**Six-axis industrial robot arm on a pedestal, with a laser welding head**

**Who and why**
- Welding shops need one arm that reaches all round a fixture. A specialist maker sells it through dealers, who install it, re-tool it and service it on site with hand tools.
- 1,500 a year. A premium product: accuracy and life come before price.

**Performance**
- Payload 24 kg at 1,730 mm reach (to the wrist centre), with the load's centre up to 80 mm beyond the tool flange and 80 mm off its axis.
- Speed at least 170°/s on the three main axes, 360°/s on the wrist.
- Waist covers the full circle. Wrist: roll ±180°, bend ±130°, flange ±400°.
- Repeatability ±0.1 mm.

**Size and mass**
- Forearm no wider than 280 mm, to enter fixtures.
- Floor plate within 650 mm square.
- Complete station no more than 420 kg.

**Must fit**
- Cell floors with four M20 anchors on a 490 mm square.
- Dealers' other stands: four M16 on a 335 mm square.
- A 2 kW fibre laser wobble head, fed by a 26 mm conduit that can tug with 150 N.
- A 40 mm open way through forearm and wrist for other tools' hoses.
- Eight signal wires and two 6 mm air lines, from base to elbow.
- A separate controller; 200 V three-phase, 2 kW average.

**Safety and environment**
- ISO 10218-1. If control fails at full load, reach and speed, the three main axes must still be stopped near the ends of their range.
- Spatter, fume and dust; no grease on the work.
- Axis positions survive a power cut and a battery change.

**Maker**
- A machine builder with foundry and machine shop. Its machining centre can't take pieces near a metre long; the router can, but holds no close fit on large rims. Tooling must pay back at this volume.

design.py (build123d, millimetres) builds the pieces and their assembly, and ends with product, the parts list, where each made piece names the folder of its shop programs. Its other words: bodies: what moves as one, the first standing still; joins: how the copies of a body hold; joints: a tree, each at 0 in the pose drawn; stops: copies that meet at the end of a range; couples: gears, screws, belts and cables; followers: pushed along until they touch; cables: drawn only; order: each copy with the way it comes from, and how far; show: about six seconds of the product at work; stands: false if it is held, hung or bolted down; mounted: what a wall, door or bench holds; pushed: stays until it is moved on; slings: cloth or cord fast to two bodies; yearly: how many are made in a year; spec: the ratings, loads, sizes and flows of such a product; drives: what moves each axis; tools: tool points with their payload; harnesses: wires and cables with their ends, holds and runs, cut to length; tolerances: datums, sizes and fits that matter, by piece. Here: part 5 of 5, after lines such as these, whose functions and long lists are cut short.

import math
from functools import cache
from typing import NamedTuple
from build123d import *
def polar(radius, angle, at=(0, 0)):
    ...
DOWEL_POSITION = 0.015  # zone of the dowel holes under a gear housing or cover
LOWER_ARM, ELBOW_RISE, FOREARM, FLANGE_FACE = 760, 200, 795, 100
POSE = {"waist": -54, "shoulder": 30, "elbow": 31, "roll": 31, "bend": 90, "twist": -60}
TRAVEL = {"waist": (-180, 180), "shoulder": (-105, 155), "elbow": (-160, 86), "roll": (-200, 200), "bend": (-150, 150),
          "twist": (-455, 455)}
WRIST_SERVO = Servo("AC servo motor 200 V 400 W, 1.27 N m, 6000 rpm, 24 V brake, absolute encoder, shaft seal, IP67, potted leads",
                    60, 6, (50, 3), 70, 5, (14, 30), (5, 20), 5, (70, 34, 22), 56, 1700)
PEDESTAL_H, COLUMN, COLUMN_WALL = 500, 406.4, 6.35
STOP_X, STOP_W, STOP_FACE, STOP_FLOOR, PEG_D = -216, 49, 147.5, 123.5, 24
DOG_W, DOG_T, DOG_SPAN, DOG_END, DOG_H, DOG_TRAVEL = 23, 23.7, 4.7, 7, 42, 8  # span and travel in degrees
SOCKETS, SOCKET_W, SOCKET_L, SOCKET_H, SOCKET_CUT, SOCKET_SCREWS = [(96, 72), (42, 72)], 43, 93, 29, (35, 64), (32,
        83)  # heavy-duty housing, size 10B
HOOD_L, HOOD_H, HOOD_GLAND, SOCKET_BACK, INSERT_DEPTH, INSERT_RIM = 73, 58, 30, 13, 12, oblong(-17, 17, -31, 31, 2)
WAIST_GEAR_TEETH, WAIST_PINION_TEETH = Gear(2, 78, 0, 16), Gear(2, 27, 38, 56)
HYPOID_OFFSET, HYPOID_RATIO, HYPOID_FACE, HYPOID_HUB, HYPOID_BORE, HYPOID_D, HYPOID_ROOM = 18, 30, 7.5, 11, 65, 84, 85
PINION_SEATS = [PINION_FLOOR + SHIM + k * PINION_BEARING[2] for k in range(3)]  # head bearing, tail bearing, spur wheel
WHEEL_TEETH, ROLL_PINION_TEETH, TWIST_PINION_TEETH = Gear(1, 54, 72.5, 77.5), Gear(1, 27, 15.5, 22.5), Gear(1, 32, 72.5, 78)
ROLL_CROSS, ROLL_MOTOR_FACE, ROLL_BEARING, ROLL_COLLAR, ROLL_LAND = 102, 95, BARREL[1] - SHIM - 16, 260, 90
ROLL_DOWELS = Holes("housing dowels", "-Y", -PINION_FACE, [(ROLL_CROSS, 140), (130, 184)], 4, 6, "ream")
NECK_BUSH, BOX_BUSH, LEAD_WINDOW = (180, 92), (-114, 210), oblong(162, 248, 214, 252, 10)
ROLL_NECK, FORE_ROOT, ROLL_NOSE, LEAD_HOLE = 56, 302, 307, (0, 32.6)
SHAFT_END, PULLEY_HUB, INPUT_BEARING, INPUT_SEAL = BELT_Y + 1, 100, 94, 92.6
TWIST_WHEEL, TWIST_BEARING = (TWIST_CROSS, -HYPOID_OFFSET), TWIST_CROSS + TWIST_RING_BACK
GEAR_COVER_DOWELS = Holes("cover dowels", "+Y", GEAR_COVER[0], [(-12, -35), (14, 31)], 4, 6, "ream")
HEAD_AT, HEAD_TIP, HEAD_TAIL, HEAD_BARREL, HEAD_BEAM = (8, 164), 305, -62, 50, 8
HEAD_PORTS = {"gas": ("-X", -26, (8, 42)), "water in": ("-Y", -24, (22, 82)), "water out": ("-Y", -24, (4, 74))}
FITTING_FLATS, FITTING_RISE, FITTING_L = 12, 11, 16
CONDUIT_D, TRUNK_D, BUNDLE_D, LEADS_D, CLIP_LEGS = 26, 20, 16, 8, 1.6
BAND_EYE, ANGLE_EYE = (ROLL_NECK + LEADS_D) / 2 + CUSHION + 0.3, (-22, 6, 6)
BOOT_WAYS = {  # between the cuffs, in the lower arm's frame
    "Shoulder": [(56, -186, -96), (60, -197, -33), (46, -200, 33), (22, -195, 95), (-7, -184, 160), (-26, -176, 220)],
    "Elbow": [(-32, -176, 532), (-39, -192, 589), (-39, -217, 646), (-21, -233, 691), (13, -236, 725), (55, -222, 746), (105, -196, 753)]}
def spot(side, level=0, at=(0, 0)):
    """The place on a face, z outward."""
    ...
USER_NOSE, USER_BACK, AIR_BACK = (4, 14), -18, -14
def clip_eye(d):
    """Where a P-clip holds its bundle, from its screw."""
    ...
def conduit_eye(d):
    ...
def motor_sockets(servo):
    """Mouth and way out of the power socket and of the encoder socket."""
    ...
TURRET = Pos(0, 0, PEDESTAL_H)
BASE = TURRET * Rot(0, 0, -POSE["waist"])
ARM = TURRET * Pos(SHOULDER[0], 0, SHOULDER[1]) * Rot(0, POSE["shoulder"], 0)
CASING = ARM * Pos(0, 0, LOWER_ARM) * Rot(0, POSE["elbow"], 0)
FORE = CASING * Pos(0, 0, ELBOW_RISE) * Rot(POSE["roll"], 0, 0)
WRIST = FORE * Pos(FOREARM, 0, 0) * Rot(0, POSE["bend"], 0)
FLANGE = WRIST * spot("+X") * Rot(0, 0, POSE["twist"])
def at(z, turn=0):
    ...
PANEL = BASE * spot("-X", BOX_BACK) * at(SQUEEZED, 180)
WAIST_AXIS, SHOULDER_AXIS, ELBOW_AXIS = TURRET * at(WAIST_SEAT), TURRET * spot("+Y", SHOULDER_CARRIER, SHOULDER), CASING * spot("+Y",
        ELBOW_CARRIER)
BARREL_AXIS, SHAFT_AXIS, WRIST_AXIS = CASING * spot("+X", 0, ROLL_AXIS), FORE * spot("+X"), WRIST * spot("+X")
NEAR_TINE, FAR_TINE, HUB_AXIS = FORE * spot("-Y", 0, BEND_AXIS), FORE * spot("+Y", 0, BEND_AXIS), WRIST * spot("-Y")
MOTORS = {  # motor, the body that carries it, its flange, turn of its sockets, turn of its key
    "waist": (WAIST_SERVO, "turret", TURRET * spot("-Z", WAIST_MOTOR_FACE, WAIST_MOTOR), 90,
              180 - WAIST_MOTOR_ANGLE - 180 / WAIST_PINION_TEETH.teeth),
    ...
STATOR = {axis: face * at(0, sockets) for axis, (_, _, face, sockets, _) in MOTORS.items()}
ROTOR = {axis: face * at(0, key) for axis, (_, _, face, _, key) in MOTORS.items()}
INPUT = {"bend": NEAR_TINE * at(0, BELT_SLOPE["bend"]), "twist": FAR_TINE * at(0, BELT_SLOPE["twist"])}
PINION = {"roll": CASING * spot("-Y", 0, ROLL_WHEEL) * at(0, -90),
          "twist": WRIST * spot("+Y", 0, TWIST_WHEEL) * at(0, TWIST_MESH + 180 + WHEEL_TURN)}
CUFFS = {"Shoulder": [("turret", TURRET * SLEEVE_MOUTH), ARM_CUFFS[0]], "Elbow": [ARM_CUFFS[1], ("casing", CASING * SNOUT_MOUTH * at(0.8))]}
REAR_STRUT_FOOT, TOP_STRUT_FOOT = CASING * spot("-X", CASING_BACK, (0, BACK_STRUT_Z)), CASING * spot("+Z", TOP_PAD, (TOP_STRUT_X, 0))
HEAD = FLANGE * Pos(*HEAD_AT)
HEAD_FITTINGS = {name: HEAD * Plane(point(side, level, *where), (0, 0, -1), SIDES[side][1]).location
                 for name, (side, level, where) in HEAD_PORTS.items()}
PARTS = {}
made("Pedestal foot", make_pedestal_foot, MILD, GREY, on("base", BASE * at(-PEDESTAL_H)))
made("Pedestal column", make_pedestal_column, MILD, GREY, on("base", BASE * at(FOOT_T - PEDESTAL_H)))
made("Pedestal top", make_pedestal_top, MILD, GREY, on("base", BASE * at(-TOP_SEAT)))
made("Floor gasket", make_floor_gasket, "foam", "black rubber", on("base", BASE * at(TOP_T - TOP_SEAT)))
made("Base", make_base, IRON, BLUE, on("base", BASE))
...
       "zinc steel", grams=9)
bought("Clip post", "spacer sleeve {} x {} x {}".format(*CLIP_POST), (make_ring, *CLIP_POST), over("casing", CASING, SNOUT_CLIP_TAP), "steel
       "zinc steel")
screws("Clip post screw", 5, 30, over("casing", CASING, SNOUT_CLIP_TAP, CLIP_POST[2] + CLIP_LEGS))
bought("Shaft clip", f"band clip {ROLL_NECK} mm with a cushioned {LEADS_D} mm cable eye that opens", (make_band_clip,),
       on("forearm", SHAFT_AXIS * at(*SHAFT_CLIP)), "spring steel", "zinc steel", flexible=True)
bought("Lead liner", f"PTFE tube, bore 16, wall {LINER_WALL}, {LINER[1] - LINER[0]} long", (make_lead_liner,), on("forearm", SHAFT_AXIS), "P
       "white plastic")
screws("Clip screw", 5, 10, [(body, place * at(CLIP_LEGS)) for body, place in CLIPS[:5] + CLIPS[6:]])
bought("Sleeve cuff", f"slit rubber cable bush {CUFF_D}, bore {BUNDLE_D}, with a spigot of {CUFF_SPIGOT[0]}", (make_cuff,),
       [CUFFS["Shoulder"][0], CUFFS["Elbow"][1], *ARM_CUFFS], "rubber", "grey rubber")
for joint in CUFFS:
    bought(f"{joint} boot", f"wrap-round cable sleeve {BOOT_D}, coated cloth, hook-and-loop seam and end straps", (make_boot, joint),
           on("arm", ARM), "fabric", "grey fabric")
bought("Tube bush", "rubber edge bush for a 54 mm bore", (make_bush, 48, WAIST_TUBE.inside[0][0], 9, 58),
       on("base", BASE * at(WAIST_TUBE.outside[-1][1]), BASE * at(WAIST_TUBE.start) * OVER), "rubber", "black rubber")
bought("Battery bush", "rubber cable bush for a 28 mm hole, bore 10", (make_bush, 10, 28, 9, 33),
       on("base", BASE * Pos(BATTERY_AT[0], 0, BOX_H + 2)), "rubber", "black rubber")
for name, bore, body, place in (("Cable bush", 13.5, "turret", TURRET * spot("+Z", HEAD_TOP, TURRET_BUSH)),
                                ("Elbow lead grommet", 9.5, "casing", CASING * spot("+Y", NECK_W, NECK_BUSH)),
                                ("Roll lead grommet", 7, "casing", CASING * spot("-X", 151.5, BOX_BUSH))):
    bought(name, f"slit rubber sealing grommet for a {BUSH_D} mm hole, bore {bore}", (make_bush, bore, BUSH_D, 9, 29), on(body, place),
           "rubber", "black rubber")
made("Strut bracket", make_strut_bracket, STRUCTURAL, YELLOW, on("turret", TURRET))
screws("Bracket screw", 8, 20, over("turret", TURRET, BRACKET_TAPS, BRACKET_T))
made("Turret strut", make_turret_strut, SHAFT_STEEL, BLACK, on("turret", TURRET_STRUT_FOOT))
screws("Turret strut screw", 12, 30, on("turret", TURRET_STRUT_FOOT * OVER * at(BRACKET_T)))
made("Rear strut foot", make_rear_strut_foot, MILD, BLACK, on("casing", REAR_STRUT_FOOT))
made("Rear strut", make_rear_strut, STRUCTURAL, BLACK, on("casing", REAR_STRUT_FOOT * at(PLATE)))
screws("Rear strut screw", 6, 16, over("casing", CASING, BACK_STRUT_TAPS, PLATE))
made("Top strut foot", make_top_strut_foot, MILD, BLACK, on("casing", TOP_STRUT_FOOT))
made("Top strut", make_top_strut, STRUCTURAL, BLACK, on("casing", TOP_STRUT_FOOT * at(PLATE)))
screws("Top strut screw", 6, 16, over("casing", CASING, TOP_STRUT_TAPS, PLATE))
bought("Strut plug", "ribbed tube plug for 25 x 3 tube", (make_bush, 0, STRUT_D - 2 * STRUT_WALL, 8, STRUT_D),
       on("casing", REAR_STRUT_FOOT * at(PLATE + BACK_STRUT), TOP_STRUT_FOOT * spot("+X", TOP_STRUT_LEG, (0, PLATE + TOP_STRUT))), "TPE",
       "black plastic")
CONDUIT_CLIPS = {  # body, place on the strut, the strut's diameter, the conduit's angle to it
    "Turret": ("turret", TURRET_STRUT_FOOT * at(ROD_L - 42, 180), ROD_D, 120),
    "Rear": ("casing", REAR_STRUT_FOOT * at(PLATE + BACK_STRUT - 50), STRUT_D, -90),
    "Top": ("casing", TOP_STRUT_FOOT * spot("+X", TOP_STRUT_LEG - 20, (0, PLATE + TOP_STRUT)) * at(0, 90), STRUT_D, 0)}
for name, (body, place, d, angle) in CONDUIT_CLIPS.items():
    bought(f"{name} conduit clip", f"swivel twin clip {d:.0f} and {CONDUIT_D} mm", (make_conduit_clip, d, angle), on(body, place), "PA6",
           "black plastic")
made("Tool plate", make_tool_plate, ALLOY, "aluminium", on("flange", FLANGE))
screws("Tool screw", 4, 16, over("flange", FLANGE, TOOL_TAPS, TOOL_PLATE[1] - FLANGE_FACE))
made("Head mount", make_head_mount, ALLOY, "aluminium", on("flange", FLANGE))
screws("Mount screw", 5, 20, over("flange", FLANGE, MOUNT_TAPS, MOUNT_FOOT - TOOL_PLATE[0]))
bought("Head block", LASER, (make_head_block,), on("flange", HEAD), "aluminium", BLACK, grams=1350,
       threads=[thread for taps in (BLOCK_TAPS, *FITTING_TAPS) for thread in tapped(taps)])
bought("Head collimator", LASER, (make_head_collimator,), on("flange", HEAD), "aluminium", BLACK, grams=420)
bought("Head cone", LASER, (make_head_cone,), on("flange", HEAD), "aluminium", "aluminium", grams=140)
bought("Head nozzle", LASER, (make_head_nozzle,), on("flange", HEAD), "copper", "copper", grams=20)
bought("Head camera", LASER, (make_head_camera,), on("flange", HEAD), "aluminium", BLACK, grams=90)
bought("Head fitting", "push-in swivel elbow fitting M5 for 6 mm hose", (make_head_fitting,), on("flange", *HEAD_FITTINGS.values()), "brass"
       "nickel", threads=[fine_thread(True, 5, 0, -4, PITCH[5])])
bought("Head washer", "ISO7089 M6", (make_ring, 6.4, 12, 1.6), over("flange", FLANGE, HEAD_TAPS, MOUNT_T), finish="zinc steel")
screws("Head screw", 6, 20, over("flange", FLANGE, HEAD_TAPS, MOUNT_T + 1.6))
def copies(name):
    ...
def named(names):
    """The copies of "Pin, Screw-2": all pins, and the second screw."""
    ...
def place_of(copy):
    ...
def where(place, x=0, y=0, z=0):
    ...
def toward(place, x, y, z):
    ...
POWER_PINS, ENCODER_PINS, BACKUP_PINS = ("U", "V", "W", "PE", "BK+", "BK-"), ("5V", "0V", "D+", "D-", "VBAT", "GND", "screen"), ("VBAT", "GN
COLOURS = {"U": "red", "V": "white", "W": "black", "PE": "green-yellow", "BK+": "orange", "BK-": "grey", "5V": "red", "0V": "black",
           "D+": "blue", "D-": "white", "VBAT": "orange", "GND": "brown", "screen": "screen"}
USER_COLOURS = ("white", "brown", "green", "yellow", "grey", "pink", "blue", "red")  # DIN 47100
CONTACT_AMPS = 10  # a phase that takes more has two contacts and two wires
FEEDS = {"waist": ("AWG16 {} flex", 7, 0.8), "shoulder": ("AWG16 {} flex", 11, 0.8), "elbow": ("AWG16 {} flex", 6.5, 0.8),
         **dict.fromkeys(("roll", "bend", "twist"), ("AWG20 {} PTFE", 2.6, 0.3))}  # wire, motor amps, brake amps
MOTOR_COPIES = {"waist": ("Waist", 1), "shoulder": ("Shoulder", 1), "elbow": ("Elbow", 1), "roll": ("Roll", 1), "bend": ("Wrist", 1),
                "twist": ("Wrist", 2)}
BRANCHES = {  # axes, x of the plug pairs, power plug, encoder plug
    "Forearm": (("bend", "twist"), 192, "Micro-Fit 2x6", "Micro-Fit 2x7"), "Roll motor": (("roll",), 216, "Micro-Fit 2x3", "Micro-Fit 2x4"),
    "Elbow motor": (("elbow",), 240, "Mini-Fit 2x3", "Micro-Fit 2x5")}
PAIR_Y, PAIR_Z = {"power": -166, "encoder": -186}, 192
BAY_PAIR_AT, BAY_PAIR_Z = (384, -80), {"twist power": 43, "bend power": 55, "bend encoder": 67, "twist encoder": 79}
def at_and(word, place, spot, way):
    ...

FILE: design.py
def insert(k, count):
    place = SOCKET_PLACES[k - 1]
    pins = {str(n + 1): where(place, 4.6 * (n % 6 - 2.5), 7 * (n // 6 - 3), -SOCKET_BACK) for n in range(count)}
    return {"on": f"Base socket-{k}", "by": "ferrule", "pins": pins, "amps": CONTACT_AMPS,
            **at_and("out", place, (0, 0, -SOCKET_BACK), (0, 0, -1))}


def motor_ends(*axes):
    angled, ends = {"waist power": (1, 0), "shoulder power": (1, -1), "shoulder encoder": (0, -1)}, {}
    for axis in axes:
        size, k = MOTOR_COPIES[axis]
        kinds = ("lead", "lead") if MOTORS[axis][0] is WRIST_SERVO else ("M23 6", "M12 8")
        for line, part, kind, socket in zip(PAIR_Y, ("motor", "motor encoder"), kinds, motor_sockets(MOTORS[axis][0])):
            end = ends[f"{axis} {line}"] = {"on": f"{size} {part}-{k}", "by": kind, "row": toward(STATOR[axis], 1, 0, 0),
                                            "keyed": "by marker sleeves", **at_and("out", STATOR[axis], *socket)}
            if axis in ("waist", "shoulder"):
                end["fitted_in_place"] = True
            if way := angled.get(f"{axis} {line}"):
                end |= {"exit": toward(TURRET, 0, *way), "row": toward(TURRET, 0, -way[1], way[0])}
    return ends


def pair_ends(branch, mate):
    """One half of a branch's two plug pairs."""
    _, x, *kinds = BRANCHES[branch]
    return {f"{branch} {line}": {"body": "casing", "by": kind, "mates": f"{mate}.{branch} {line}", "row": toward(CASING, 1, 0, 0),
                                 **at_and("out", CASING, (x, y, PAIR_Z), (0, 0, 1 if mate == "Arm" else -1))}
            for (line, y), kind in zip(PAIR_Y.items(), kinds)}


def bay_plug(lead, mate, way):
    """One half of the plug pair on a lead of the bend or twist motor."""
    return {"body": "forearm", "by": "Micro-Fit 2x3" if "power" in lead else "Micro-Fit 2x4", "mates": mate, "keyed": "by marker sleeves",
            "row": toward(FORE, 0, 1, 0), **at_and("out", FORE, (*BAY_PAIR_AT, BAY_PAIR_Z[lead]), (way, 0, 0))}


def user_ends():
    ports = [("user", "User socket", "M12 8", USER_BACK), ("air", "Air fitting", "fitting", AIR_BACK)]
    return {f"{line} {copy[-1]}": {"on": copy, "by": kind, **at_and("out", place_of(copy), (0, 0, back), (0, 0, -1))}
            for line, part, kind, back in ports for copy in named(part)}


def pin_of(axis, line, n, at_motor=False):
    """End and pin at which the arm's harness hands on a motor's nth line."""
    for branch, (axes, *_) in BRANCHES.items():
        if axis in axes and not at_motor:
            return f"{branch} {line}", str(axes.index(axis) * len(POWER_PINS if line == "power" else ENCODER_PINS) + n + 1)
    return f"{axis} {line}", str(n + 1)


def net(axis, pin):
    return pin if pin in ("PE", *BACKUP_PINS) else f"{axis} {pin}"


def power_lines(axis):
    """Net, wire and amps of each."""
    wire, amps, brake = FEEDS[axis]
    return [(net(axis, pin), f"AWG22 {COLOURS[pin]} PTFE", brake) if "BK" in pin else
            (net(axis, pin), wire.format(COLOURS[pin]), amps * (pin != "PE")) for pin in POWER_PINS]


def encoder_cable(axis, starts, ends):
    cores = [[net(axis, pin), start, end, COLOURS[pin], 0.15 * (pin in ("5V", "0V"))] for pin, (_, start), (_, end) in zip(ENCODER_PINS, starts, ends)]
    return {"kind": "3x2x0.14 screened robot cable", "d": 4, "from": starts[0][0], "to": ends[0][0], "cores": cores}


def encoder_pins(axis, at_motor=False):
    return [pin_of(axis, "encoder", n, at_motor) for n in range(len(ENCODER_PINS))]


def thinned(cables):
    """Where encoder lines are flexed or twisted, only the data pair is a screened cable, and thin: the others are loose wires."""
    wires = []
    for cable in cables:
        cores = dict(zip(ENCODER_PINS, cable["cores"]))
        cable |= {"kind": "1x2x0.08 screened robot cable", "d": 2.1, "cores": [cores.pop(pin) for pin in ("D+", "D-", "screen")]}
        wires += [[line, f"{cable['from']}.{start}", f"{cable['to']}.{end}", f"AWG26 {colour} PTFE", load]
                  for line, start, end, colour, load in cores.values()]
    return wires


def arm_lines():
    wires, cables, contact = [["PE", "power.1", "earth.1", "AWG14 green-yellow flex"]], [], 1
    for k, axis in enumerate(FEEDS):
        for n, (name, wire, load) in enumerate(power_lines(axis)):
            ways = 1 + (load > CONTACT_AMPS)
            for _ in range(ways):
                contact += 1
                wires.append([name, f"power.{contact}", ".".join(pin_of(axis, "power", n)), wire, load / ways])
        contacts = {pin: ("signal", str(k * len(ENCODER_PINS) + n + 1)) for n, pin in enumerate(ENCODER_PINS)}
        cables.append(encoder_cable(axis, list(contacts.values()), encoder_pins(axis)))
        wires += [[pin, f"battery.{k * len(BACKUP_PINS) + n + 1}", ".".join(contacts[pin]), f"AWG26 {COLOURS[pin]} PTFE", 0.001]
                  for n, pin in enumerate(BACKUP_PINS)]  # crimped with the encoder's wire in one 0.37 mm2 contact
    wires += thinned(cables)
    wires += [[f"user {n}", f"user 1.{n}", f"user 2.{n}", f"AWG26 {colour} PTFE", 0.5] for n, colour in enumerate(USER_COLOURS, 1)]
    cables += [{"kind": "PU hose 6x4", "d": 6, "from": f"air {k}", "to": f"air {k + 2}"} for k in (1, 2)]
    return {"wires": wires, "cables": cables}


def clip(copy, d):
    return {"by": copy, **at_and("along", place_of(copy), clip_eye(d), (0, 1, 0))}


def angle_clip(copy):
    return {"by": copy, **at_and("along", place_of(copy), ANGLE_EYE, (0, 0, 1))}


def cuff(copy):
    return {"by": copy, **at_and("along", place_of(copy), (0, 0, -2), (0, 0, 1))}


def breakout(place, spot, way):
    return at_and("along", place, spot, way)


def covered(cover, *via):
    return {"via": list(via), "cover": cover}


def branch_harness(name, after, holds, *runs, plugs=None):
    """From the side box to a motor, or through the roll joint to the plugs of the motors' leads."""
    axes = BRANCHES[name][0]
    wires = [[line, ".".join(pin_of(axis, "power", n)), f"{axis} power.{n + 1}", wire, load]
             for axis in axes for n, (line, wire, load) in enumerate(power_lines(axis))]
    cables = [encoder_cable(axis, encoder_pins(axis), encoder_pins(axis, True)) for axis in axes]
    wires += thinned(cables) if plugs else []
    return {"name": name, "after": after, "ends": pair_ends(name, "Arm") | (plugs or motor_ends(*axes)), "holds": holds, "runs": list(runs),
            "wires": wires, "cables": cables}


def motor_lead(lead, length, *way):
    axis, line = lead.split()
    cables = [encoder_cable(axis, [("plug", pin) for _, pin in encoder_pins(axis, True)], encoder_pins(axis, True))] * (line == "encoder")
    wires = thinned(cables) or [[name, f"plug.{n}", f"{lead}.{n}", wire, load] for n, (name, wire, load) in enumerate(power_lines(axis), 1)]
    return {"name": f"{lead.capitalize()} lead", "after": f"Motor plate screw-{4 * MOTOR_COPIES[axis][1]}",
            "ends": {"plug": bay_plug(lead, f"Forearm.{lead}", 1), lead: motor_ends(axis)[lead]},
            "runs": [["plug", length, *(where(FORE, *point) for point in way), lead]], "wires": wires, "cables": cables}


ARM_HARNESS = {
    "name": "Arm", "after": "Clip post screw-1",
    "ends": {"power": insert(1, 40), "signal": insert(2, 42), "battery": {"board": "Battery board-1", "ref": "J1", "fitted_in_place": True},
             "earth": {"on": "Earth screw-1", "by": "ring M5", "row": toward(EARTH, 0, 0, 1), **at_and("out", EARTH, (0, 0, 0), (0, -1, 0))},
             **motor_ends("waist", "shoulder"), **user_ends(), **{name: end for branch in BRANCHES for name, end in pair_ends(branch, branch).items()}},
    "holds": {"box": breakout(BASE, (-205, 8, 38), (1, -0.3, -0.2)), "deck": clip("Trunk clip-1", TRUNK_D),
              "tray": clip("Trunk clip-2", TRUNK_D), "hump": clip("Harness clip-1", BUNDLE_D),
              "well": breakout(TURRET, (-142, 84, 332), (0.3, 1, 1)), "upright": breakout(TURRET, (-32, 192, 392), (0.7, 0.2, 1)),
              "bush": cuff("Cable bush-1"), "turret cuff": cuff("Sleeve cuff-1"), "arm foot": cuff("Sleeve cuff-3"),
              "arm head": cuff("Sleeve cuff-4"), "elbow cuff": cuff("Sleeve cuff-2"),
              "foot grip": clip("Harness clip-2", BUNDLE_D), "head grip": clip("Harness clip-3", BUNDLE_D), "snout": clip("Harness clip-4", BUNDLE_D)},
    "runs": [
        ["power", 150, "box"], ["signal", 120, "box"], ["earth", 155, "box"], ["user 1", 100, "box"], ["air 1", 165, "box"], ["air 2", 210, "box"],
        covered("ties", "battery", 295, where(BASE, -274, 0, 125), where(BASE, -262, -62, 80), "box"), ["box", 68, "deck"],
        ["deck", 620, where(BASE, -40, 0, 24), where(BASE, 0, 0, 70), where(BASE, 0, 0, 205), where(TURRET, 6, 0, 275),
         where(TURRET, -18, -24, 308), where(TURRET, -48, -50, 268), "tray"],
        covered("sleeve", "tray", 210, where(TURRET, -174, -30, 238), where(TURRET, -160, 40, 228), "bush", 56, "well"),
        covered("sleeve", "well", 180, where(TURRET, -134, 140, 358), where(TURRET, -120, 168, 332), "waist power"),
        covered("sleeve", "well", 125, "waist encoder"),
        covered("sleeve", "well", 180, where(TURRET, -95, 155, 356), "upright", 135, "shoulder power"),
        covered("sleeve", "upright", 170, "shoulder encoder"),
        covered("ties", "tray", 185, where(TURRET, -160, -92, 240), where(TURRET, -120, -136, 240), "hump", 195,
                where(TURRET, 40, -146, 248), "turret cuff"),
        covered("grey sleeve", "turret cuff", 490, *(where(ARM, *point) for point in BOOT_WAYS["Shoulder"]), "arm foot"),
        ["arm foot", 55, "foot grip", 100.5, "head grip", 55, "arm head"],
        covered("grey sleeve", "arm head", 470, *(where(ARM, *point) for point in BOOT_WAYS["Elbow"]), "elbow cuff"),
        ["elbow cuff", 62, "snout"], ["snout", 50, "Forearm power"], ["snout", 48, "Forearm encoder"], ["snout", 60, "Roll motor power"],
        ["snout", 55, "Roll motor encoder"], ["snout", 75, "Elbow motor power"], ["snout", 75, "Elbow motor encoder"],
        ["snout", 130, where(CASING, 226, -140, 160), "user 2"], ["snout", 185, where(CASING, 232, -112, 168), "air 3"],
        ["snout", 172, where(CASING, 216, -112, 178), "air 4"]],
    **arm_lines()}
# The wrist leads roll round the shaft's neck in a U of some 35 mm radius, in a greased sleeve: x, radius, angle
ROLL_LOOP = [where(BARREL_AXIS, *polar(r, angle), x) for x, r, angle in ((168, 48, 0), (202, 48, -70), (236, 48, -10))]
BRANCH_HARNESSES = [
    branch_harness(
        "Elbow motor", "Elbow lead grommet-1", {"box": breakout(CASING, (256, -124, 190), (0, 0.3, -1)), "neck": cuff("Elbow lead grommet-1")},
        ["Elbow motor power", 100, where(CASING, 248, -146, 228), "box"], ["Elbow motor encoder", 115, where(CASING, 248, -156, 232), "box"],
        covered("sleeve", "box", 245, where(CASING, 232, -80, 133), where(CASING, 200, -26, 124), where(CASING, 182, 10, 96), "neck",
                150, where(CASING, 172, 84, 66), "elbow power"),
        ["neck", 240, where(CASING, 176, 110, 66), where(CASING, 150, 180, 20), "elbow encoder"]),
    branch_harness(
        "Roll motor", "Roll lead grommet-1", {"wall": cuff("Roll lead grommet-1"), "motor": breakout(CASING, (130, *BOX_BUSH), (-1, 0, 0))},
        ["Roll motor power", 120, where(CASING, 210, -138, 222), "wall"], ["Roll motor encoder", 140, where(CASING, 212, -146, 228), "wall"],
        covered("sleeve", "wall", 23.5, "motor", 45, "roll power"), ["motor", 115, where(CASING, 94, -135, 212), "roll encoder"]),
    branch_harness(
        "Forearm", "Clip screw-9",
        {"casing": angle_clip("Lead clip-1"), "bay": angle_clip("Lead clip-2"),
         "shaft": {"by": "Shaft clip-1", **at_and("along", place_of("Shaft clip-1"), (BAND_EYE, 0, 0), (0, 1, 0))}},
        ["Forearm power", 120, "casing"], ["Forearm encoder", 135, "casing"],
        covered("sleeve", "casing", 370, *ROLL_LOOP, "shaft", 180, where(FORE, 266, *LEAD_HOLE), where(FORE, 322, 0, 34),
                where(FORE, 345, -18, 54), "bay"),
        *(["bay", length, lead] for lead, length in zip(BAY_PAIR_Z, (54, 46, 44, 46))),
        plugs={lead: bay_plug(lead, f"{lead.capitalize()} lead.plug", -1) for lead in BAY_PAIR_Z}),
    motor_lead("bend power", 100, (430, -57, 55)), motor_lead("bend encoder", 148, (428, -57, 67), (448, -25, 70)),
    motor_lead("twist power", 170, (424, -57, 43), (440, -25, 38), (442, 30, 38)),
    motor_lead("twist encoder", 158, (424, -57, 82), (456, -30, 86), (446, -4, 80))]


def supply_cable(name, k, kind, d, amps):
    """From a base socket down to the floor, where it goes on to the controller."""
    place, (y, _) = SOCKET_PLACES[k - 1], SOCKETS[k - 1]
    plug = {"on": f"Base socket-{k}", "drawn": f"Cable plug-{k}", "by": "heavy-duty", "keyed": "by coding pins",
            **at_and("out", place, (0, 0, SOCKET_H + HOOD_H + HOOD_GLAND), (0, 0, 1))}
    return {"name": name,
            "ends": {"plug": plug, "floor": {"by": "open", **at_and("out", BASE, (-1020, y, d / 2 + 1 - PEDESTAL_H), (1, 0, 0))}},
            "runs": [["plug", 900, where(BASE, -570, y, -20), where(BASE, -760, y, -380), "floor"]],
            "cables": [{"kind": kind, "d": d, "from": "plug", "to": "floor", "amps": amps}]}


HARNESSES = [ARM_HARNESS, *BRANCH_HARNESSES, supply_cable("Power cable", 1, "black robot power cable, ready-made", 20, 11),
             supply_cable("Encoder cable", 2, "black screened encoder cable, ready-made", 17, 0.15)]


def at_clip(name):
    body, place, d, angle = CONDUIT_CLIPS[name]
    return [body, where(place, conduit_eye(d)), toward(place * Rot(-angle, 0, 0), 0, 0, 1)]


# The cell's conduit with the head's fibre and water hoses, and its gas hose, are no part of the arm's wiring.
CONDUIT = {"d": CONDUIT_D, "finish": "black rubber", "through": [
    ["base", [-1050, 0, CONDUIT_D / 2], [1, 0, 0]], ["base", [-838, 0, 62]], ["turret", [-759, 0, 269]], ["turret", [-724, 0, 612]],
    at_clip("Turret"),
    ["turret", [-531, 10, 930]], ["turret", [-271, 20, 1030]], ["arm", [-12, 25, 1247]], ["arm", [223, 25, 1614]],
    at_clip("Rear"), ["casing", [710, 22, 1906]], ["casing", [1003, 12, 1925]], ["casing", [1137, 5, 1850]],
    at_clip("Top"), ["forearm", [1483, 30, 1364]], ["forearm", [1550, 30, 1199]], ["forearm", [1484, 30, 1091]],
    ["flange", where(HEAD, 0, 0, HEAD_TAIL - 35)], ["flange", where(HEAD, 0, 0, HEAD_TAIL), toward(HEAD, 0, 0, 1)]]}


def tied_along(points, apart):
    """The way of a hose that is tied on the outside of another's loops."""
    spots = [Vector(*point[1]) for point in points]
    way = []
    for k, (body, _, *heading) in enumerate(points):
        along = spots[min(k + 1, len(spots) - 1)] - spots[max(k - 1, 0)]
        way.append([body, where(Pos(spots[k] + Vector(-along.Z, 0, along.X).normalized() * apart)), *heading])
    return way


def at_fitting(name):
    return ["flange", where(HEAD_FITTINGS[name], FITTING_L, 0, FITTING_RISE), toward(HEAD, 0, 0, 1)]


HOSE_D = 6
GAS_HOSE = {"d": HOSE_D, "finish": "white plastic",
            "through": [*tied_along(CONDUIT["through"], (CONDUIT_D + HOSE_D) / 2 + 2.5)[:-1],
                        ["flange", where(HEAD, -33, 6, HEAD_TAIL + 20)], at_fitting("gas")]}
WATER_HOSES = [{"d": HOSE_D, "finish": "black plastic",
                "through": [["flange", where(HEAD, x / 3, -CONDUIT_D / 2, HEAD_TAIL - 30)],
                            ["flange", where(HEAD, x, y - FITTING_RISE + 4, HEAD_TAIL + 50)], at_fitting(name)]}
               for name, (_, y, (x, _)) in HEAD_PORTS.items() if "water" in name]


# ---- Order of assembly ----
def put(names, way=1, travel=60):
    """A step: from along the first copy's own z (1), against it (-1), or from a given way."""
    every = named(names)
    return {"put": every, "from": way if isinstance(way, list) else toward(place_of(every[0]), 0, 0, way), "travel": travel}


def built(name, first, *steps, way=None, travel=120, path=None):
    """Built aside, then put in."""
    return [{"group": name, "steps": [{"put": named(first)}, *steps]},
            {"put": [f"@{name}"], **({"path": path} if path else {"from": way, "travel": travel})}]


def motor(size, k=1):
    return ", ".join(f"{size} motor{part}-{k}" for part in ("", " brake", " encoder", " rotor"))


def bearing(name, k=1):
    return f"{name} outer-{k}, {name} inner-{k}"


def some(name, first, last):
    return ", ".join(f"{name}-{k}" for k in range(first, last + 1))


def back(place):
    return toward(place, 0, 0, -1)


def ahead(place):
    return toward(place, 0, 0, 1)


def hypoid_pinion(axis, k):
    return [put(f"Pinion shim-{2 * k - 1}"),
            *built(f"{axis} pinion", f"Hypoid pinion-{k}", put(bearing("Pinion head bearing", k)), put(bearing("Pinion tail bearing", k)),
                   put(f"Pinion key-{k}", toward(PINION[axis], 1, 0, 0)), way=ahead(PINION[axis]), travel=50),
            put(f"Pinion shim-{2 * k}"), put(f"Pinion keeper-{k}"), put(some("Keeper screw", 4 * k - 3, 4 * k)), put(f"Spur wheel-{k}"),
            put(f"Pinion tab washer-{k}"), put(f"Pinion nut-{k}")]


def pulley_key(axis, k):
    return {"put": [f"Pulley key-{k}"], "path": [toward(INPUT[axis], 2, 0, 0), toward(INPUT[axis], 0, 0, 30)]}


def belt_drive(axis, k):
    return [*built(f"{axis} motor", motor("Wrist", k), put(f"Motor plate-{k}"), put(some("Belt motor screw", 4 * k - 3, 4 * k)),
                   put(f"Motor pulley-{k}"), put(f"Motor end washer-{k + 1}"), put(f"Motor end screw-{k + 1}"),
                   way=ahead(STATOR[axis]), travel=170),
            put(some("Motor plate screw", 4 * k - 3, 4 * k)), put(f"Wrist pulley-{k}"), put(f"Pulley washer-{k}"), put(f"Pulley screw-{k}"),
            {"put": named(f"{axis.title()} belt"), "in_place": "wound"}]


def user_ports(k, cap):
    return [put(f"User socket-{k}, {some('Air fitting', 2 * k - 1, 2 * k)}"), put(f"{cap}, {some('Air port plug', 2 * k - 1, 2 * k)}")]


ROBOT_ORDER = [
    {"put": named("Turret")}, put("Waist seal", 1, 90),
    *built("waist reducer", "Waist reducer case, Waist reducer carrier, Waist reducer input", put("Waist O ring"), put("Waist gear"),
           put("Waist gear screw"), put(bearing("Waist gear bearing")), way=back(TURRET)), put("Waist case screw"),
    *built("base and stop", "Base",
           *(step for k in (1, 2) for step in built(f"waist buffer {k}", f"Crush tube-{k}", put(f"Stop pad-{k}", -1), put(f"Stop pad-{k + 2}", -1),
                                                    way=ahead(BASE))),
           put("Stop dog"), put("Stop plate", 1, 80), put("Stop plate screw", 1, 80), put("Grease outlet plug"),
           put("Rating plate, Serial plate"), way=back(BASE)),
    put("Waist carrier screw", 1, 120),
    *built("waist tube", "Waist tube", *map(put, named("Tube bush")), way=back(BASE), travel=220), put("Battery bush", 1, 80),
    put("Trunk clip-1"), put("Clip screw-1"), put("Grease plug-1", 1, 120),
    *built("waist motor", motor("Waist"), put("Waist pinion"), put("Waist pinion washer"), put("Waist pinion screw"), way=ahead(TURRET),
           travel=480), put("Waist motor screw"),
    *built("shoulder reducer", "Shoulder reducer case, Shoulder reducer carrier", put("Shoulder O ring"), way=back(SHOULDER_AXIS)),
    put("Shoulder case screw"), put("Shoulder seal", -1),
    *built("shoulder motor", motor("Shoulder"), put("Shoulder reducer input"), put("Shoulder input screw"), way=ahead(SHOULDER_AXIS)),
    put("Shoulder motor screw"), put("Grease plug-2"), put("Grease plug-3"), put("Core hole plug"), put("Tray side screw"),
    *built("lower arm", "Lower arm", put("Shoulder centring sleeve, Elbow centring sleeve"), way=back(SHOULDER_AXIS), travel=60),
    put("Shoulder hub washer"), put("Shoulder hub screw", 1, 80), put("Grease plug-4, Grease plug-5"),
    put("Shoulder stop pin"), put("Shoulder buffer screw", 1, 100), put("Shoulder buffer, Elbow buffer-1"), put("Elbow buffer screw-1", 1, 90),
    *built("elbow", "Elbow casing",
           *built("elbow reducer", "Elbow reducer case, Elbow reducer carrier", put("Elbow O ring"), way=back(ELBOW_AXIS)),
           put("Elbow case screw"), put("Elbow case dowel"), put("Elbow seal", -1),
           *built("elbow motor", motor("Elbow"), put("Elbow reducer input"), put("Elbow input screw", 1, 80), way=ahead(ELBOW_AXIS)),
           put("Elbow motor screw"), *map(put, named(some("Grease plug", 6, 8) + ", Roll grease plug")),
           put("Elbow buffer-2"), put("Elbow buffer screw-2"), *user_ports(2, "User outlet cap"), put("Roll seal-2"), put("Roll shim-1"),
           *built("roll shaft", "Roll shaft", put(bearing("Roll bearing")), put("Dowel-3"), put("Lead liner"),
                  {"put": named("Shaft clip"), "in_place": "opened"}, put(bearing("Roll tail bearing"), -1, 100),
                  put("Ring key", toward(SHAFT_AXIS, 1, 0, 0)), put("Roll tail seal", 1, 100), put("Hypoid ring", -1, 90),
                  put("Snap ring", -1, 70), way=ahead(BARREL_AXIS), travel=250), put("Roll shim-2"),
           *built("roll cap", "Roll cap", put("Rear seal-1"), way=back(BARREL_AXIS), travel=30), put("Roll cap screw"),
           *built("roll retainer", "Roll retainer", put("Roll seal-1", -1), way=ahead(BARREL_AXIS)), put("Roll retainer screw"), put("Seal ring"),
           *hypoid_pinion("roll", 1), put("Dowel-1, Dowel-2"), put("Roll housing", back(ELBOW_AXIS), 120), put("Roll housing screw"),
           *built("roll motor", motor("Roll"), put("Roll pinion"), put("Motor end washer-1"), put("Motor end screw-1"),
                  way=back(ELBOW_AXIS)), put("Roll motor screw"),
           way=ahead(ELBOW_AXIS), travel=40),
    put("Elbow hub washer"), put("Elbow hub screw"), put("Forearm", ahead(BARREL_AXIS)), put("Forearm washer", 1, 20),
    {"put": named("Forearm screw-1, Forearm screw-10"), "path": [toward(FORE, 42, 0, 0), toward(FORE, 0, 0, -110)]},
    put(some("Forearm screw", 2, 9)),
    *(put(some("Tine plug", k, k + 1)) for k in (1, 3)),
    *built("wrist", "Wrist body", put("Rear seal-2"), *hypoid_pinion("twist", 2), put("Dowel-4, Dowel-5"),
           put("Gear cover", ahead(FAR_TINE)), put("Gear cover screw"), put("Wrist grease plug-1"), put("Wrist grease plug-2"),
           *built("flange", "Tool flange", put(bearing("Twist bearing"), -1), put("Ring shim", -1),
                  *built("twist ring", "Twist hypoid ring", put("Twist sleeve", -1), way=back(FLANGE), travel=60),
                  put("Ring screw"), put("Dowel-6"), way=ahead(FLANGE)),
           *built("twist retainer", "Twist retainer", put("Flange seal", -1), way=ahead(FLANGE)), put("Twist retainer screw"),
           path=[toward(WRIST, 0, 1.5, 0), toward(WRIST, 120, 0, 0)]),
    put("Bend spacer", 1, 80), put("Bend seal", 1, 80), put(bearing("Bend bearing"), 1, 80), put("Bend retainer shim", 1, 80), put("Bend retainer"),
    *built("bend hub", "Bend hub", put("Bend hub shim", -1), way=ahead(HUB_AXIS)),
    put("Flexspline"), put("Clamp ring"), put("Flexspline screw", 1, 80), put("Circular spline"),
    *built("wave generator", "Bend shaft", put(bearing("Bend pilot bearing"), -1), put("Wave key", toward(INPUT["bend"], 1, 0, 0)),
           put("Wave generator"), put("Wave shim"), way=ahead(NEAR_TINE)),
    *built("bend plate", "Bend plate", put(bearing("Input bearing")), put("Input keeper"), put("Input keeper screw"),
           put("Bend input seal"), way=ahead(NEAR_TINE)),
    put("Spline screw"), put(some("Wrist grease plug", 3, 4)),
    pulley_key("bend", 1),
    *built("trunnion", "Trunnion", put(bearing("Trunnion bearing")), put("Trunnion snap ring"), put("Twist input seal", -1),
           put(bearing("Twist input bearing"), -1), put("Twist shaft", -1), put("Twist spacer"), put(bearing("Twist input bearing", 2)),
           pulley_key("twist", 2), way=ahead(FAR_TINE)), put("Trunnion screw"),
    {"put": named("Lead clip-1"), "path": [toward(CASING, 30, -20, -20), toward(CASING, 0, -80, 0)]}, put("Clip screw-8"),
    {"put": named("Lead clip-2"), "path": [toward(FORE, 20, -20, 2), toward(FORE, 0, -60, 0)]}, put("Clip screw-9"),
    *belt_drive("twist", 2), *belt_drive("bend", 1),
    put("Elbow lead grommet"), {"put": named("Roll lead grommet"), "path": [toward(CASING, -11, 0, 0), toward(CASING, 0, 0, 70)]},
    put("Cable bush"), put("Sleeve cuff-1"),
    put("Trunk clip-2, Harness clip-1"), put("Clip screw-2, Clip screw-3"), put("Harness clip-2, Harness clip-3"),
    *(step for k in (1, 2) for step in built(f"arm cuff {k}", f"Sleeve clip-{k}", put(f"Sleeve cuff-{k + 2}"), way=back(ELBOW_AXIS), travel=70)),
    put(some("Clip screw", 4, 7)), put("Clip post"), put("Harness clip-4"), put("Clip post screw"),
    # cover and cuff go over the free end of the arm's harness, whose plugs are mated before the cover is shut
    *built("side cover", "Side cover", put("Sleeve cuff-2"), way=back(ELBOW_AXIS), travel=60), put("Side cover screw"),
    {"put": named("Shoulder boot, Elbow boot"), "in_place": "opened"},
    put("Plate gasket"), put("Plate spacer"),
    *built("connector plate", "Connector plate", put("Base socket"), put("Socket screw"), put("Blanking cover"), put("Blanking screw"),
           *user_ports(1, "User port cap"), put("Earth lock washer"), put("Earth screw"), way=ahead(PANEL)), put("Connector plate screw"),
    put("Lid gasket"), put("Lid spacer"), *built("battery lid", "Battery lid", put("Board standoff", -1), put("Battery board"),
                                                 put("Board screw"), way=ahead(BASE)), put("Battery lid screw"),
    put("Tray cover"), put("Tray screw"), put("Arm cover"), put("Arm cover screw"), put("Spare hole screw"),
    put("Bend cover"), put(some("Forearm cover screw", 1, 6)), put("Twist cover"), put(some("Forearm cover screw", 7, 12))]
ORDER = [
    {"put": named("Pedestal foot")}, put("Pedestal column"), put("Pedestal top"), put("Base dowel"), put("Floor gasket"),
    {"group": "robot", "steps": ROBOT_ORDER}, {"put": ["@robot"], "from": ahead(BASE), "travel": 120},
    *({"put": named(some(name, k, k + 1)), "path": [toward(BASE, 0, 0, 60), toward(BASE, 0, 600 * way, 0)]}
      for name in ("Base washer", "Base bolt") for k, way in ((1, -1), (3, 1))),
    *built("turret strut", "Strut bracket", put("Turret strut"), put("Turret strut screw"), way=toward(TURRET, -1, 0, 1), travel=20),
    put("Bracket screw", 1, 100),
    *built("rear strut", "Rear strut foot", put("Rear strut"), way=ahead(REAR_STRUT_FOOT)), put("Rear strut screw"),
    *built("top strut", "Top strut foot", put("Top strut"), way=ahead(TOP_STRUT_FOOT)), put("Top strut screw"),
    *map(put, named("Strut plug")), *(put(f"{name} conduit clip", 1, 70) for name in CONDUIT_CLIPS),
    *built("tool bracket", "Tool plate", put("Head mount"), put("Mount screw"), way=ahead(FLANGE)), put("Tool screw"),
    *built("head", "Head block, Head collimator, Head cone, Head nozzle, Head camera", *map(put, named("Head fitting")),
           way=toward(FLANGE, 0, 1, 0), travel=40),
    put("Head washer", 1, 20), put("Head screw", 1, 30), put("Cable plug"),
    *(put(lever, toward(place_of(lever), 0, 1, 0), 35) for lever in named("Socket lever"))]

# Seals, rubber plugs, dowels and bearings are drawn at their nominal sizes, without the oversize that holds them
JOINS = {
    "weld": [("Pedestal foot-1", "Pedestal column-1"), ("Pedestal top-1", "Pedestal column-1"), ("Rear strut-1", "Rear strut foot-1"),
             ("Top strut-1", "Top strut foot-1")],  # MAG fillets
    "glue": [("Floor gasket-1", "Pedestal top-1"),
             *((copy, "Base-1") for copy in named("Stop pad-3, Stop pad-4, Rating plate, Serial plate"))],  # self-adhesive
    "clamp": [*zip(named("Sleeve clip"), named(some("Sleeve cuff", 3, 4))),
              *zip(2 * named("Shoulder boot, Elbow boot"), named("Sleeve cuff")),  # by the straps on the hems
              ("Shaft clip-1", "Roll shaft-1"), *((f"{name} conduit clip-1", f"{name} strut-1") for name in CONDUIT_CLIPS),
              *((lever, f"{half}-{k // 2 + 1}") for k, lever in enumerate(named("Socket lever"))
                for half in ("Base socket", "Cable plug"))],  # over-centre latches

    "press": [("Waist tube-1", "Base-1"), ("Waist seal-1", "Turret-1"), ("Shoulder seal-1", "Turret-1"), ("Elbow seal-1", "Elbow casing-1"),
              ("Roll seal-1", "Roll retainer-1"), ("Roll seal-2", "Elbow casing-1"), ("Rear seal-1", "Roll cap-1"),
              ("Bend input seal-1", "Bend plate-1"), ("Twist input seal-1", "Trunnion-1"),
              ("Rear seal-2", "Wrist body-1"), ("Flange seal-1", "Twist retainer-1"), ("Core hole plug-1", "Turret-1"),
              ("Sleeve cuff-1", "Turret-1"), ("Sleeve cuff-2", "Side cover-1"),
              ("Tube bush-1", "Waist tube-1"), ("Tube bush-2", "Waist tube-1"), ("Battery bush-1", "Base-1"), ("Cable bush-1", "Turret-1"),
              ("Elbow lead grommet-1", "Elbow casing-1"), ("Roll lead grommet-1", "Elbow casing-1"), ("Lead liner-1", "Roll shaft-1"),
              ("Lead liner-1", "Forearm-1"), *zip(named("Stop pad"), 2 * named("Crush tube")), ("Shoulder buffer-1", "Shoulder stop pin-1"),
              ("Roll tail seal-1", "Elbow casing-1"), ("Bend seal-1", "Forearm-1"), ("Twist sleeve-1", "Twist hypoid ring-1"),
              *((dowel, part) for dowel in named("Elbow case dowel") for part in ("Elbow casing-1", "Elbow reducer case-1")),
              *((dowel, "Pedestal top-1") for dowel in named("Base dowel")),
              *((standoff, "Battery lid-1") for standoff in named("Board standoff")),  # clinched
              *zip(named("Strut plug"), ("Rear strut-1", "Top strut-1")), *((plug, "Forearm-1") for plug in named("Tine plug")),
              *zip(named("Dowel"), ("Elbow casing-1", "Elbow casing-1", "Roll shaft-1", "Wrist body-1", "Wrist body-1", "Tool flange-1")),
              ("Shoulder centring sleeve-1", "Lower arm-1"), ("Elbow centring sleeve-1", "Lower arm-1"),
              ("Waist gear bearing inner-1", "Waist gear-1"), ("Roll tail bearing inner-1", "Roll shaft-1"),
              ("Trunnion bearing inner-1", "Trunnion-1"), ("Bend pilot bearing inner-1", "Bend shaft-1"), ("Input bearing outer-1", "Bend plate-1"),
              *((inner, "Twist shaft-1") for inner in named("Twist input bearing inner")),
              *((outer, "Trunnion-1") for outer in named("Twist input bearing outer")),
              *zip(named("Pinion head bearing inner, Pinion tail bearing inner"), 2 * named("Hypoid pinion")),
              ("Hypoid ring-1", "Roll shaft-1")]}


def hinge(name, carried_by, moves, place):
    travel = {"range": [end - POSE[name] for end in TRAVEL[name]]} if name in TRAVEL else {}
    return {"name": name, "type": "hinge", "on": carried_by, "moves": moves, "at": where(place), "axis": ahead(place), **travel}


JOINTS = [
    hinge("waist", "base", "turret", WAIST_AXIS), hinge("shoulder", "turret", "arm", SHOULDER_AXIS),
    hinge("elbow", "arm", "casing", ELBOW_AXIS),
    hinge("roll", "casing", "forearm", BARREL_AXIS * at(ROLL_BEARING)), hinge("bend", "forearm", "wrist", FAR_TINE),
    hinge("twist", "wrist", "flange", WRIST_AXIS * at(TWIST_BEARING)),
    hinge("waist stop", "base", "stop dog", BASE * at(STOP_FLOOR)) | {"range": [-DOG_TRAVEL, DOG_TRAVEL]},
    hinge("waist gear", "turret", "waist gear", WAIST_AXIS),
    hinge("roll pinion", "casing", "roll pinion", PINION["roll"] * at(PINION_SEATS[0])),
    hinge("twist pinion", "wrist", "twist pinion", PINION["twist"] * at(PINION_SEATS[0])),
    hinge("bend input", "forearm", "bend input", NEAR_TINE * at(INPUT_BEARING)),
    hinge("twist input", "wrist", "twist input", FAR_TINE * at(93)),
    *(hinge(f"{axis} rotor", MOTORS[axis][1], f"{axis} rotor", place) for axis, place in ROTOR.items())]
BODIES = {body: [] for body in ["base", *(joint["moves"] for joint in JOINTS)]}
for name, (_, _, places) in PARTS.items():
    for copy, (body, _) in zip(named(name), places):
        BODIES[body].append(copy)


def couple(follows, drive, ratio, between, **more):
    return {"follows": follows, "drive": drive, **({"ratio": ratio} if ratio else {}), "between": named(between), **more}


def dowel_bands(holes, side):
    """Both holes of a pair are reamed in one set-up, and held this close so that a cover goes onto its two dowels."""
    return {"features": [{"at": where(spot(side, holes.level, place), z=-holes.depth / 2), "size": "H7", "position": DOWEL_POSITION}
                         for place in holes.spots]}


def drive(axis, rated, peak, speed, **more):
    size, k = MOTOR_COPIES[axis]
    return {"joint": axis, "by": [f"{size} motor-{k}", f"{size} motor rotor-{k}"], "rated": rated, "peak": peak, "speed": speed,
            "brake": True, **more}


if __name__ == "__main__":
    assembly = Compound(children=[
        *copies("Pedestal foot"),  # Pedestal foot
        *copies("Pedestal column"),  # Pedestal column
        *copies("Pedestal top"),  # Pedestal top
        *copies("Floor gasket"),  # Floor gasket
        *copies("Base"),  # Base
        *copies("Base washer"),  # Base washer
        *copies("Base bolt"),  # Base bolt
        *copies("Base dowel"),  # Base dowel
        *copies("Rating plate"),  # Rating plate
        *copies("Serial plate"),  # Serial plate
        *copies("Stop dog"),  # Stop dog
        *copies("Crush tube"),  # Crush tube
        *copies("Stop pad"),  # Stop pad
        *copies("Stop plate"),  # Stop plate
        *copies("Stop plate screw"),  # Stop plate screw
        *copies("Plate gasket"),  # Plate gasket
        *copies("Connector plate"),  # Connector plate
        *copies("Plate spacer"),  # Plate spacer
        *copies("Connector plate screw"),  # Connector plate screw
        *copies("Base socket"),  # Base socket
        *copies("Cable plug"),  # Cable plug
        *copies("Socket lever"),  # Socket lever
        *copies("Socket screw"),  # Socket screw
        *copies("Blanking cover"),  # Blanking cover
        *copies("Blanking screw"),  # Blanking screw
        *copies("User socket"),  # User socket
        *copies("User port cap"),  # User port cap
        *copies("User outlet cap"),  # User outlet cap
        *copies("Air fitting"),  # Air fitting
        *copies("Air port plug"),  # Air port plug
        *copies("Earth lock washer"),  # Earth lock washer
        *copies("Earth screw"),  # Earth screw
        *copies("Lid gasket"),  # Lid gasket
        *copies("Battery lid"),  # Battery lid
        *copies("Lid spacer"),  # Lid spacer
        *copies("Battery lid screw"),  # Battery lid screw
        *copies("Board standoff"),  # Board standoff
        *copies("Battery board"),  # Battery board
        *copies("Board screw"),  # Board screw
        *copies("Waist tube"),  # Waist tube
        *copies("Waist motor"),  # Waist motor
        *copies("Waist motor brake"),  # Waist motor brake
        *copies("Waist motor encoder"),  # Waist motor encoder
        *copies("Waist motor rotor"),  # Waist motor rotor
        *copies("Shoulder motor"),  # Shoulder motor
        *copies("Shoulder motor brake"),  # Shoulder motor brake
        *copies("Shoulder motor encoder"),  # Shoulder motor encoder
        *copies("Shoulder motor rotor"),  # Shoulder motor rotor
        *copies("Elbow motor"),  # Elbow motor
        *copies("Elbow motor brake"),  # Elbow motor brake
        *copies("Elbow motor encoder"),  # Elbow motor encoder
        *copies("Elbow motor rotor"),  # Elbow motor rotor
        *copies("Roll motor"),  # Roll motor
        *copies("Roll motor brake"),  # Roll motor brake
        *copies("Roll motor encoder"),  # Roll motor encoder
        *copies("Roll motor rotor"),  # Roll motor rotor
        *copies("Wrist motor"),  # Wrist motor
        *copies("Wrist motor brake"),  # Wrist motor brake
        *copies("Wrist motor encoder"),  # Wrist motor encoder
        *copies("Wrist motor rotor"),  # Wrist motor rotor
        *copies("Waist reducer case"),  # Waist reducer case
        *copies("Waist reducer carrier"),  # Waist reducer carrier
        *copies("Waist O ring"),  # Waist O ring
        *copies("Shoulder reducer case"),  # Shoulder reducer case
        *copies("Shoulder reducer carrier"),  # Shoulder reducer carrier
        *copies("Shoulder O ring"),  # Shoulder O ring
        *copies("Elbow reducer case"),  # Elbow reducer case
        *copies("Elbow reducer carrier"),  # Elbow reducer carrier
        *copies("Elbow O ring"),  # Elbow O ring
        *copies("Turret"),  # Turret
        *copies("Waist reducer input"),  # Waist reducer input
        *copies("Waist gear"),  # Waist gear
        *copies("Waist gear screw"),  # Waist gear screw
        *copies("Waist gear bearing outer"),  # Waist gear bearing outer
        *copies("Waist gear bearing inner"),  # Waist gear bearing inner
        *copies("Waist pinion"),  # Waist pinion
        *copies("Waist pinion washer"),  # Waist pinion washer
        *copies("Waist pinion screw"),  # Waist pinion screw
        *copies("Waist carrier screw"),  # Waist carrier screw
        *copies("Waist case screw"),  # Waist case screw
        *copies("Waist motor screw"),  # Waist motor screw
        *copies("Waist seal"),  # Waist seal
        *copies("Tray cover"),  # Tray cover
        *copies("Tray screw"),  # Tray screw
        *copies("Core hole plug"),  # Core hole plug
        *copies("Tray side screw"),  # Tray side screw
        *copies("Lower arm"),  # Lower arm
        *copies("Shoulder reducer input"),  # Shoulder reducer input
        *copies("Shoulder input screw"),  # Shoulder input screw
        *copies("Shoulder seal"),  # Shoulder seal
        *copies("Shoulder case screw"),  # Shoulder case screw
        *copies("Shoulder motor screw"),  # Shoulder motor screw
        *copies("Shoulder centring sleeve"),  # Shoulder centring sleeve
        *copies("Shoulder hub washer"),  # Shoulder hub washer
        *copies("Shoulder hub screw"),  # Shoulder hub screw
        *copies("Elbow centring sleeve"),  # Elbow centring sleeve
        *copies("Elbow hub washer"),  # Elbow hub washer
        *copies("Elbow hub screw"),  # Elbow hub screw
        *copies("Shoulder stop pin"),  # Shoulder stop pin
        *copies("Shoulder buffer"),  # Shoulder buffer
        *copies("Shoulder buffer screw"),  # Shoulder buffer screw
        *copies("Arm cover"),  # Arm cover
        *copies("Arm cover screw"),  # Arm cover screw
        *copies("Spare hole screw"),  # Spare hole screw
        *copies("Elbow casing"),  # Elbow casing
        *copies("Elbow reducer input"),  # Elbow reducer input
        *copies("Elbow input screw"),  # Elbow input screw
        *copies("Elbow seal"),  # Elbow seal
        *copies("Elbow case screw"),  # Elbow case screw
        *copies("Elbow case dowel"),  # Elbow case dowel
        *copies("Elbow motor screw"),  # Elbow motor screw
        *copies("Elbow buffer"),  # Elbow buffer
        *copies("Elbow buffer screw"),  # Elbow buffer screw
        *copies("Side cover"),  # Side cover
        *copies("Side cover screw"),  # Side cover screw
        *copies("Hypoid ring"),  # Hypoid ring
        *copies("Twist hypoid ring"),  # Twist hypoid ring
        *copies("Twist sleeve"),  # Twist sleeve
        *copies("Hypoid pinion"),  # Hypoid pinion
        *copies("Ring key"),  # Ring key
        *copies("Snap ring"),  # Snap ring
        *copies("Spur wheel"),  # Spur wheel
        *copies("Pinion head bearing outer"),  # Pinion head bearing outer
        *copies("Pinion head bearing inner"),  # Pinion head bearing inner
        *copies("Pinion tail bearing outer"),  # Pinion tail bearing outer
        *copies("Pinion tail bearing inner"),  # Pinion tail bearing inner
        *copies("Pinion key"),  # Pinion key
        *copies("Pinion tab washer"),  # Pinion tab washer
        *copies("Pinion nut"),  # Pinion nut
        *copies("Pinion shim"),  # Pinion shim
        *copies("Pinion keeper"),  # Pinion keeper
        *copies("Keeper screw"),  # Keeper screw
        *copies("Ring shim"),  # Ring shim
        *copies("Ring screw"),  # Ring screw
        *copies("Roll shim"),  # Roll shim
        *copies("Rear seal"),  # Rear seal
        *copies("Dowel"),  # Dowel
        *copies("Roll shaft"),  # Roll shaft
        *copies("Roll bearing outer"),  # Roll bearing outer
        *copies("Roll bearing inner"),  # Roll bearing inner
        *copies("Roll tail bearing outer"),  # Roll tail bearing outer
        *copies("Roll tail bearing inner"),  # Roll tail bearing inner
        *copies("Roll tail seal"),  # Roll tail seal
        *copies("Roll retainer"),  # Roll retainer
        *copies("Roll retainer screw"),  # Roll retainer screw
        *copies("Roll seal"),  # Roll seal
        *copies("Seal ring"),  # Seal ring
        *copies("Roll cap"),  # Roll cap
        *copies("Roll cap screw"),  # Roll cap screw
        *copies("Roll housing"),  # Roll housing
        *copies("Roll housing screw"),  # Roll housing screw
        *copies("Roll motor screw"),  # Roll motor screw
        *copies("Roll pinion"),  # Roll pinion
        *copies("Motor end washer"),  # Motor end washer
        *copies("Motor end screw"),  # Motor end screw
        *copies("Forearm"),  # Forearm
        *copies("Tine plug"),  # Tine plug
        *copies("Forearm washer"),  # Forearm washer
        *copies("Forearm screw"),  # Forearm screw
        *copies("Motor plate"),  # Motor plate
        *copies("Belt motor screw"),  # Belt motor screw
        *copies("Motor plate screw"),  # Motor plate screw
        *copies("Motor pulley"),  # Motor pulley
        *copies("Wrist pulley"),  # Wrist pulley
        *copies("Pulley key"),  # Pulley key
        *copies("Pulley washer"),  # Pulley washer
        *copies("Pulley screw"),  # Pulley screw
        *copies("Bend belt"),  # Bend belt
        *copies("Twist belt"),  # Twist belt
        *copies("Bend cover"),  # Bend cover
        *copies("Twist cover"),  # Twist cover
        *copies("Forearm cover screw"),  # Forearm cover screw
        *copies("Wrist body"),  # Wrist body
        *copies("Bend hub"),  # Bend hub
        *copies("Bend spacer"),  # Bend spacer
        *copies("Bend seal"),  # Bend seal
        *copies("Bend bearing outer"),  # Bend bearing outer
        *copies("Bend bearing inner"),  # Bend bearing inner
        *copies("Bend hub shim"),  # Bend hub shim
        *copies("Bend retainer shim"),  # Bend retainer shim
        *copies("Bend retainer"),  # Bend retainer
        *copies("Circular spline"),  # Circular spline
        *copies("Flexspline"),  # Flexspline
        *copies("Wave generator"),  # Wave generator
        *copies("Clamp ring"),  # Clamp ring
        *copies("Flexspline screw"),  # Flexspline screw
        *copies("Bend shaft"),  # Bend shaft
        *copies("Wave key"),  # Wave key
        *copies("Wave shim"),  # Wave shim
        *copies("Bend pilot bearing outer"),  # Bend pilot bearing outer
        *copies("Bend pilot bearing inner"),  # Bend pilot bearing inner
        *copies("Input bearing outer"),  # Input bearing outer
        *copies("Input bearing inner"),  # Input bearing inner
        *copies("Bend input seal"),  # Bend input seal
        *copies("Bend plate"),  # Bend plate
        *copies("Input keeper"),  # Input keeper
        *copies("Input keeper screw"),  # Input keeper screw
        *copies("Spline screw"),  # Spline screw
        *copies("Trunnion"),  # Trunnion
        *copies("Trunnion screw"),  # Trunnion screw
        *copies("Trunnion bearing outer"),  # Trunnion bearing outer
        *copies("Trunnion bearing inner"),  # Trunnion bearing inner
        *copies("Trunnion snap ring"),  # Trunnion snap ring
        *copies("Twist input bearing outer"),  # Twist input bearing outer
        *copies("Twist input bearing inner"),  # Twist input bearing inner
        *copies("Twist spacer"),  # Twist spacer
        *copies("Twist input seal"),  # Twist input seal
        *copies("Twist shaft"),  # Twist shaft
        *copies("Gear cover"),  # Gear cover
        *copies("Gear cover screw"),  # Gear cover screw
        *copies("Tool flange"),  # Tool flange
        *copies("Twist bearing outer"),  # Twist bearing outer
        *copies("Twist bearing inner"),  # Twist bearing inner
        *copies("Twist retainer"),  # Twist retainer
        *copies("Twist retainer screw"),  # Twist retainer screw
        *copies("Flange seal"),  # Flange seal
        *copies("Grease plug"),  # Grease plug
        *copies("Grease outlet plug"),  # Grease outlet plug
        *copies("Wrist grease plug"),  # Wrist grease plug
        *copies("Roll grease plug"),  # Roll grease plug
        *copies("Trunk clip"),  # Trunk clip
        *copies("Harness clip"),  # Harness clip
        *copies("Sleeve clip"),  # Sleeve clip
        *copies("Lead clip"),  # Lead clip
        *copies("Clip post"),  # Clip post
        *copies("Clip post screw"),  # Clip post screw
        *copies("Shaft clip"),  # Shaft clip
        *copies("Lead liner"),  # Lead liner
        *copies("Clip screw"),  # Clip screw
        *copies("Sleeve cuff"),  # Sleeve cuff
        *copies("Shoulder boot"),  # Shoulder boot
        *copies("Elbow boot"),  # Elbow boot
        *copies("Tube bush"),  # Tube bush
        *copies("Battery bush"),  # Battery bush
        *copies("Cable bush"),  # Cable bush
        *copies("Elbow lead grommet"),  # Elbow lead grommet
        *copies("Roll lead grommet"),  # Roll lead grommet
        *copies("Strut bracket"),  # Strut bracket
        *copies("Bracket screw"),  # Bracket screw
        *copies("Turret strut"),  # Turret strut
        *copies("Turret strut screw"),  # Turret strut screw
        *copies("Rear strut foot"),  # Rear strut foot
        *copies("Rear strut"),  # Rear strut
        *copies("Rear strut screw"),  # Rear strut screw
        *copies("Top strut foot"),  # Top strut foot
        *copies("Top strut"),  # Top strut
        *copies("Top strut screw"),  # Top strut screw
        *copies("Strut plug"),  # Strut plug
        *copies("Turret conduit clip"),  # Turret conduit clip
        *copies("Rear conduit clip"),  # Rear conduit clip
        *copies("Top conduit clip"),  # Top conduit clip
        *copies("Tool plate"),  # Tool plate
        *copies("Tool screw"),  # Tool screw
        *copies("Head mount"),  # Head mount
        *copies("Mount screw"),  # Mount screw
        *copies("Head block"),  # Head block
        *copies("Head collimator"),  # Head collimator
        *copies("Head cone"),  # Head cone
        *copies("Head nozzle"),  # Head nozzle
        *copies("Head camera"),  # Head camera
        *copies("Head fitting"),  # Head fitting
        *copies("Head washer"),  # Head washer
        *copies("Head screw"),  # Head screw
    ])

product = {
    "name": "Six-axis industrial robot arm, 24 kg at 1730 mm, on a pedestal, with a laser welding head",
    "yearly": 1500,
    "pieces": {name: entry for name, (_, entry, _) in PARTS.items()},
    "bodies": BODIES,
    "joins": [[a, b, kind] for kind, pairs in JOINS.items() for a, b in pairs],
    "joints": JOINTS,  # ranges of the bare arm: where head or struts would meet it, the cell's program keeps out
    "tolerances": {"Elbow casing": dowel_bands(ROLL_DOWELS, "-Y"), "Roll housing": dowel_bands(ROLL_DOWELS, "+Y"),
                   "Wrist body": dowel_bands(GEAR_COVER_DOWELS, "+Y"), "Gear cover": dowel_bands(GEAR_COVER_DOWELS, "-Y")},
    "stops": [{"joint": "waist stop", "at": way * DOG_TRAVEL, "between": ["Stop dog-1", pad]} for way, pad in zip((1, -1), named("Stop pad"))],
    "followers": [{"joint": "waist stop", "between": ["Stop dog-1", "Turret-1"], "pushed": True}],
    "couples": [
        couple("waist gear", "waist", -36.75, "Waist reducer input, Waist reducer carrier", unit=True),
        couple("waist rotor", "waist gear", WAIST_GEAR_TEETH.teeth / WAIST_PINION_TEETH.teeth, "Waist pinion, Waist gear"),
        couple("shoulder rotor", "shoulder", -121, "Shoulder reducer input, Shoulder reducer carrier", unit=True),
        couple("elbow rotor", "elbow", 126, "Elbow reducer input, Elbow reducer carrier", unit=True),
        couple("roll pinion", "roll", HYPOID_RATIO, "Hypoid pinion-1, Hypoid ring-1", unit=True),
        couple("roll rotor", "roll pinion", WHEEL_TEETH.teeth / ROLL_PINION_TEETH.teeth, "Roll pinion, Spur wheel-1"),
        couple("bend input", "bend", 80, "Wave generator, Flexspline", unit=True),
        couple("bend rotor", "bend input", None, "Motor pulley-1, Wrist pulley-1", belt="Bend belt-1"),
        couple("twist pinion", "twist", HYPOID_RATIO, "Hypoid pinion-2, Twist hypoid ring", unit=True),
        couple("twist input", "twist pinion", -WHEEL_TEETH.teeth / TWIST_PINION_TEETH.teeth, "Twist shaft, Spur wheel-2"),
        couple("twist rotor", "twist input", None, "Motor pulley-2, Wrist pulley-2", belt="Twist belt-1")],
    # Rated: motor x ratio x efficiency (cycloidal 0.8 to 0.85, hypoid 0.7), or the reducer's own rating where that is less.
    "drives": [drive("waist", 610, 1800, 197), drive("shoulder", 1220, 3060, 190), drive("elbow", 412, 1029, 210),
               drive("roll", 53, 150, 410), drive("bend", 63, 137, 410), drive("twist", 45, 130, 620, **{"with": "bend"})],
    "tools": [{"on": "Tool flange-1", "at": where(FLANGE, 0, 0, FLANGE_FACE), "payload_kg": 24}],
    "slings": [[f"{joint} boot-1", *(body for body, _ in ends)] for joint, ends in CUFFS.items()],
    "harnesses": HARNESSES,
    "cables": [CONDUIT, GAS_HOSE, *WATER_HOSES],
    "order": ORDER,
    "show": [
        {"move": {"shoulder": -35, "elbow": -25, "roll": -31, "bend": -45}, "seconds": 1.2},
        {"move": {"waist": 70, "shoulder": 5, "elbow": -15, "roll": -110, "bend": -30, "twist": 50}, "seconds": 1.4},
        {"move": {"waist": 25, "shoulder": 15, "elbow": -35, "roll": 95, "bend": -40, "twist": 85}, "seconds": 2.2, "steady": True},
        {"move": dict.fromkeys(TRAVEL, 0), "seconds": 1.4}],
    "stands": False,  # on four M20 floor anchors, inside the cell's fence
    "mounted": ["Pedestal foot-1"],
    "spec": {"grams": 268000 + 103000, "volts": 200, "watts": 2000}}
